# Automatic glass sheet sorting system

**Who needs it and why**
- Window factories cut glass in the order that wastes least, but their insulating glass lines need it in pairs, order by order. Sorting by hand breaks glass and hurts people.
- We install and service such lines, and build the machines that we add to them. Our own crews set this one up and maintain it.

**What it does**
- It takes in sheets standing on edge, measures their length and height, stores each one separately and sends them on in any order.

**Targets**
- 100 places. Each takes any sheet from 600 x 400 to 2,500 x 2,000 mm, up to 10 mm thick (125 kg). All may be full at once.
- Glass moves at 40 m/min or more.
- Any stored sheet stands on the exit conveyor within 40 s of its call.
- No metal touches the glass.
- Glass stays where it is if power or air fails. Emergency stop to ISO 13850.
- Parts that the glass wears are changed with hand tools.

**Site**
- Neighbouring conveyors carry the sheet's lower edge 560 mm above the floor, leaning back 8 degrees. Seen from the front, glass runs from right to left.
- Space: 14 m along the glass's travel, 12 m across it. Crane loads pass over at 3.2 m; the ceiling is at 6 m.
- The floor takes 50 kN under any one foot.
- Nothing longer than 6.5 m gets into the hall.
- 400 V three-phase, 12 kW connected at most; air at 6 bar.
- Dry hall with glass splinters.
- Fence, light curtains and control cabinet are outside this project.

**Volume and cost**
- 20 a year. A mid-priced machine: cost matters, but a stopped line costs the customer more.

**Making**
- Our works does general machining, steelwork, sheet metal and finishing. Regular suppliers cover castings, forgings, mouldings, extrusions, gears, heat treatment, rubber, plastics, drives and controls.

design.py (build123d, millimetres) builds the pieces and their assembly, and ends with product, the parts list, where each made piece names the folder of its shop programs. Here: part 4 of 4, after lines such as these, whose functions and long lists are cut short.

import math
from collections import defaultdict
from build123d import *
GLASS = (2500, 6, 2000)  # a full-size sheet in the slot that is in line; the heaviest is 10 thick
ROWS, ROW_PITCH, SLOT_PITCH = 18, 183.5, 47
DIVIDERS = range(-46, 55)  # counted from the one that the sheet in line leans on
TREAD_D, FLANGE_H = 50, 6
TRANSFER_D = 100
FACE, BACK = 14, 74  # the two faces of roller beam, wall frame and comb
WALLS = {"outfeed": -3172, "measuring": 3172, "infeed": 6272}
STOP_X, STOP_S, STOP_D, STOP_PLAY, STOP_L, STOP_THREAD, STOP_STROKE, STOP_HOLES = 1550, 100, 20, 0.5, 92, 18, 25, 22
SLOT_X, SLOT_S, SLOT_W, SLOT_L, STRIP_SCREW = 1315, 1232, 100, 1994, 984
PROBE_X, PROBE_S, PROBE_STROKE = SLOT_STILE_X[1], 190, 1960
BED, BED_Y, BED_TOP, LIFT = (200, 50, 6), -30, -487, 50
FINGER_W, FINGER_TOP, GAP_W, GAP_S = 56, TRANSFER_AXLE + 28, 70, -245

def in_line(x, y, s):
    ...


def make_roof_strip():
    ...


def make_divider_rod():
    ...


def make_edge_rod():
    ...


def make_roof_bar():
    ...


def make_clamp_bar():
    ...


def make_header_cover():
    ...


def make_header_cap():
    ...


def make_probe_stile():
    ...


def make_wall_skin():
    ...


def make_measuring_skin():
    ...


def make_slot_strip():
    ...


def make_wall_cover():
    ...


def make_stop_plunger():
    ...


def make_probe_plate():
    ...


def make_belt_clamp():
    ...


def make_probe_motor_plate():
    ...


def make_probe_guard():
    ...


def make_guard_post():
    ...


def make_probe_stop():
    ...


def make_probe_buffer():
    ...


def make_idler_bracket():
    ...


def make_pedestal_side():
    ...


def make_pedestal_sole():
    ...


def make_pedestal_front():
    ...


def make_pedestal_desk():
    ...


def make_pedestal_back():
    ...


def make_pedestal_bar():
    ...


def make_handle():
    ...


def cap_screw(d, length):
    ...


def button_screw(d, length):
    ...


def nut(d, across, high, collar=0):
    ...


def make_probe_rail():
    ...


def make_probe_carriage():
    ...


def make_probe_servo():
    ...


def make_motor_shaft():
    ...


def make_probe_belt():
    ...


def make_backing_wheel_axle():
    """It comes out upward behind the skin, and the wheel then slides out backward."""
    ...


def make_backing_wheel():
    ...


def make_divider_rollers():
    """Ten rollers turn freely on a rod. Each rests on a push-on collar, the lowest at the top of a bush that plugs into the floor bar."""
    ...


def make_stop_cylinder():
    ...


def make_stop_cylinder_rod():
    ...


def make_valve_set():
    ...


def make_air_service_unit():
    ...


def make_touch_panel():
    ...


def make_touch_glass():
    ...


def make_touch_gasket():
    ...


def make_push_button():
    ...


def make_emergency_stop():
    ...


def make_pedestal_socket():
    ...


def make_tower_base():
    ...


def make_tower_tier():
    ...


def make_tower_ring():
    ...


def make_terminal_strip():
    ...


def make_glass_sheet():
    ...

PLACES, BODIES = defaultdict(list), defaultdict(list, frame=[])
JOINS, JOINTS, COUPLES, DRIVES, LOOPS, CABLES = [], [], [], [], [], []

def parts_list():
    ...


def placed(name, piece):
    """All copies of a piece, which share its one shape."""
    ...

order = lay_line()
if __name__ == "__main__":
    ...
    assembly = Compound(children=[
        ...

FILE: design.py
        *placed("Backing wheel", make_backing_wheel()),  # Backing wheel
        *placed("Backing wheel axle", make_backing_wheel_axle()),  # Backing wheel axle
        *placed("Stop cylinder", make_stop_cylinder()),  # Stop cylinder
        *placed("Stop cylinder rod", make_stop_cylinder_rod()),  # Stop cylinder rod
        *placed("Screw M4x70", cap_screw(4, 70)),  # Screw M4x70
        *placed("Stop plunger", make_stop_plunger()),  # Stop plunger
        *placed("Air service unit", make_air_service_unit()),  # Air service unit
        *placed("Screw M5x12", cap_screw(5, 12)),  # Screw M5x12
        *placed("Valve set", make_valve_set()),  # Valve set
        *placed("Screw M5x35", cap_screw(5, 35)),  # Screw M5x35
        *placed("Wall skin", make_wall_skin()),  # Wall skin
        *placed("Button screw M5x10", button_screw(5, 10)),  # Button screw M5x10
        *placed("Slot strip", make_slot_strip()),  # Slot strip
        *placed("Button screw M5x12", button_screw(5, 12)),  # Button screw M5x12
        *placed("Lock nut M5", nut(5, 8, 4.7, 1.5)),  # Lock nut M5
        *placed("Wall cover", make_wall_cover()),  # Wall cover
        *placed("Probe stile", make_probe_stile()),  # Probe stile
        *placed("Probe motor plate", make_probe_motor_plate()),  # Probe motor plate
        *placed("Idler bracket", make_idler_bracket()),  # Idler bracket
        *placed("Probe stop", make_probe_stop()),  # Probe stop
        *placed("Probe buffer", make_probe_buffer()),  # Probe buffer
        *placed("Guard post", make_guard_post()),  # Guard post
        *placed("Probe rail", make_probe_rail()),  # Probe rail
        *placed("Probe carriage", make_probe_carriage()),  # Probe carriage
        *placed("Screw M4x16", cap_screw(4, 16)),  # Screw M4x16
        *placed("Probe plate", make_probe_plate()),  # Probe plate
        *placed("Screw M4x12", cap_screw(4, 12)),  # Screw M4x12
        *placed("Probe servo", make_probe_servo()),  # Probe servo
        *placed("Probe servo shaft", make_motor_shaft()),  # Probe servo shaft
        *placed("Probe belt", make_probe_belt()),  # Probe belt
        *placed("Belt clamp", make_belt_clamp()),  # Belt clamp
        *placed("Screw M5x20, thread lock", cap_screw(5, 20)),  # Screw M5x20, thread lock
        *placed("Probe guard", make_probe_guard()),  # Probe guard
        *placed("Measuring skin", make_measuring_skin()),  # Measuring skin
        *placed("Pedestal sole", make_pedestal_sole()),  # Pedestal sole
        *placed("Pedestal side", make_pedestal_side()),  # Pedestal side
        *placed("Pedestal front", make_pedestal_front()),  # Pedestal front
        *placed("Pedestal desk", make_pedestal_desk()),  # Pedestal desk
        *placed("Handle", make_handle()),  # Handle
        *placed("Pedestal bar", make_pedestal_bar()),  # Pedestal bar
        *placed("Terminal strip", make_terminal_strip()),  # Terminal strip
        *placed("Touch gasket", make_touch_gasket()),  # Touch gasket
        *placed("Touch panel", make_touch_panel()),  # Touch panel
        *placed("Touch glass", make_touch_glass()),  # Touch glass
        *placed("Screw M4x8", cap_screw(4, 8)),  # Screw M4x8
        *placed("White button", make_push_button()),  # White button
        *placed("Green button", make_push_button()),  # Green button
        *placed("Red button", make_push_button()),  # Red button
        *placed("Emergency stop", make_emergency_stop()),  # Emergency stop
        *placed("Tower base", make_tower_base()),  # Tower base
        *placed("Blue tier", make_tower_tier()),  # Blue tier
        *placed("Green tier", make_tower_tier()),  # Green tier
        *placed("Amber tier", make_tower_tier()),  # Amber tier
        *placed("Red tier", make_tower_tier()),  # Red tier
        *placed("Tower ring", make_tower_ring()),  # Tower ring
        *placed("Panel nut", nut(22, 27, 6)),  # Panel nut
        *placed("Pedestal back", make_pedestal_back()),  # Pedestal back
        *placed("Pedestal socket", make_pedestal_socket()),  # Pedestal socket
        *placed("Divider rod", make_divider_rod()),  # Divider rod
        *placed("Edge rod", make_edge_rod()),  # Edge rod
        *placed("Divider rollers", make_divider_rollers()),  # Divider rollers
        *placed("Roof bar", make_roof_bar()),  # Roof bar
        *placed("Roof strip", make_roof_strip()),  # Roof strip
        *placed("Clamp bar", make_clamp_bar()),  # Clamp bar
        *placed("Screw M8x20", cap_screw(8, 20)),  # Screw M8x20
        *placed("Header cover", make_header_cover()),  # Header cover
        *placed("Header cap", make_header_cap()),  # Header cap
        *placed("Glass sheet", make_glass_sheet()),  # Glass sheet
    ])

    gauged = WALLS["measuring"] - SLOT_X - SLOT_W / 2 + GLASS[0] / 2  # here the sheet covers the probe's slot and is still clear of the cage
    fetch, feed = (math.degrees(x / (TREAD_D / 2)) for x in (gauged, WALLS["outfeed"]))  # the rollers' turns that take it there, and to the outfeed
    slower = TREAD_D / TRANSFER_D
    product = {
        "name": "Automatic glass sheet sorting system",
        "yearly": 20,
        "pieces": parts_list(),
        "bodies": BODIES,
        "joins": JOINS,  # welds are MAG fillets, stitched on sheet
        "joints": sorted(JOINTS, key=lambda j: j["on"] != "frame"),
        "couples": COUPLES,
        "loops": LOOPS,
        "drives": DRIVES,
        "tools": [{"on": "Comb-1", "at": list(in_line(0, FACE, FINGER_TOP)), "payload_kg": 125}],

        # The cabinet (isolator, PLC, safety relay, drives) stands apart; its leads plug into the terminal boxes and the pedestal.
        # The fence and light curtains round the cage's travel and the backs of the walls are the site's, and are wired to the safety relay.
        # 400 V three-phase, fused at 20 A, through two contactors of the safety relay and a breaker for each drive:
        #   two servo drives, 5 A (15 A peak): carrier box, cable carrier, cage box, orange leads to both travel servos
        #   two servo drives, 2.5 A (7.5 A peak): transfer box and measuring wall's box, orange leads to the conveyor servos
        #   one servo drive, 1.5 A (4.5 A peak): measuring wall's box, orange lead to the probe servo
        #   two inverters, 1.6 A: boxes of infeed and outfeed wall, orange leads to the gearmotors
        # Earth: a core in each orange lead to its motor, and a green-yellow wire from each terminal box to its frame
        # 5 V, 0.2 A from each drive: green leads to the seven encoders
        # 24 V, 10 A from the cabinet's supply, each branch fused at 2 A:
        #   three holding brakes, 0.8 A each, from the drives' brake outputs, in the orange leads
        #   three proximity switches: black leads
        #   two gap eyes to PLC inputs: black leads to the cage box; the cage travels only with both gap eyes clear and the lift down
        #   touch panel, buttons and tower: black leads to the pedestal's terminal strip and socket
        #   the emergency stop's two NC contacts to the safety relay, which brakes the drives, opens the contactors and cuts the switched 24 V
        # Switched 24 V, 1 A, through two contacts of the safety relay: black leads from the outfeed wall's box
        #   the dump valve's coil, 3 W, with its spool switch in the relay's feedback loop; the manifold's four coils, 3 W each, through PLC outputs on this rail
        #   on a stop the supply is vented, both 5/3 valves spring to their vented centre, and the pilot check valves hold the lift where it is
        # Air, 6 bar, at the service unit's coupling: blue hoses to the valves, and from them to both lift cylinders and the end stop
        "cables": CABLES,  # the ties and clips that hold them to the frames are left undrawn
        "order": order,
        "show": [
            {"move": {"sheet": gauged, "transfer": fetch * slower, "measuring": fetch, "infeed": fetch}, "seconds": 1},
            {"move": {"probe": PROBE_STROKE, "lift": -LIFT}, "seconds": 0.6},
            {"move": {"travel": -DIVIDERS[-1] * SLOT_PITCH, "probe": 0}, "seconds": 2},
            {"move": {"lift": 0, "end stop": STOP_STROKE}, "seconds": 0.4},
            {"move": {"sheet": 0, "transfer": 0, "measuring": 0, "infeed": 0}, "seconds": 1},
            {"move": {"end stop": 0}, "seconds": 0.2},
            {"move": {"sheet": WALLS["outfeed"], "transfer": feed * slower, "outfeed": feed}, "seconds": 1},
        ],
        "carries": [{"on": [name for name in BODIES["travel"] if name.startswith("Support strip")], "newtons": 123000}],  # a hundred sheets of 125 kg
        "stands": False,
        # Base, walls and pedestal are held by the site's floor anchors, which aren't drawn
        "mounted": [name for name in BODIES["frame"] if name.startswith(("Base foot", "Wall foot", "Pedestal sole"))],
        "spec": {"grams": 7600000, "volts": 400, "watts": 12000},
    }
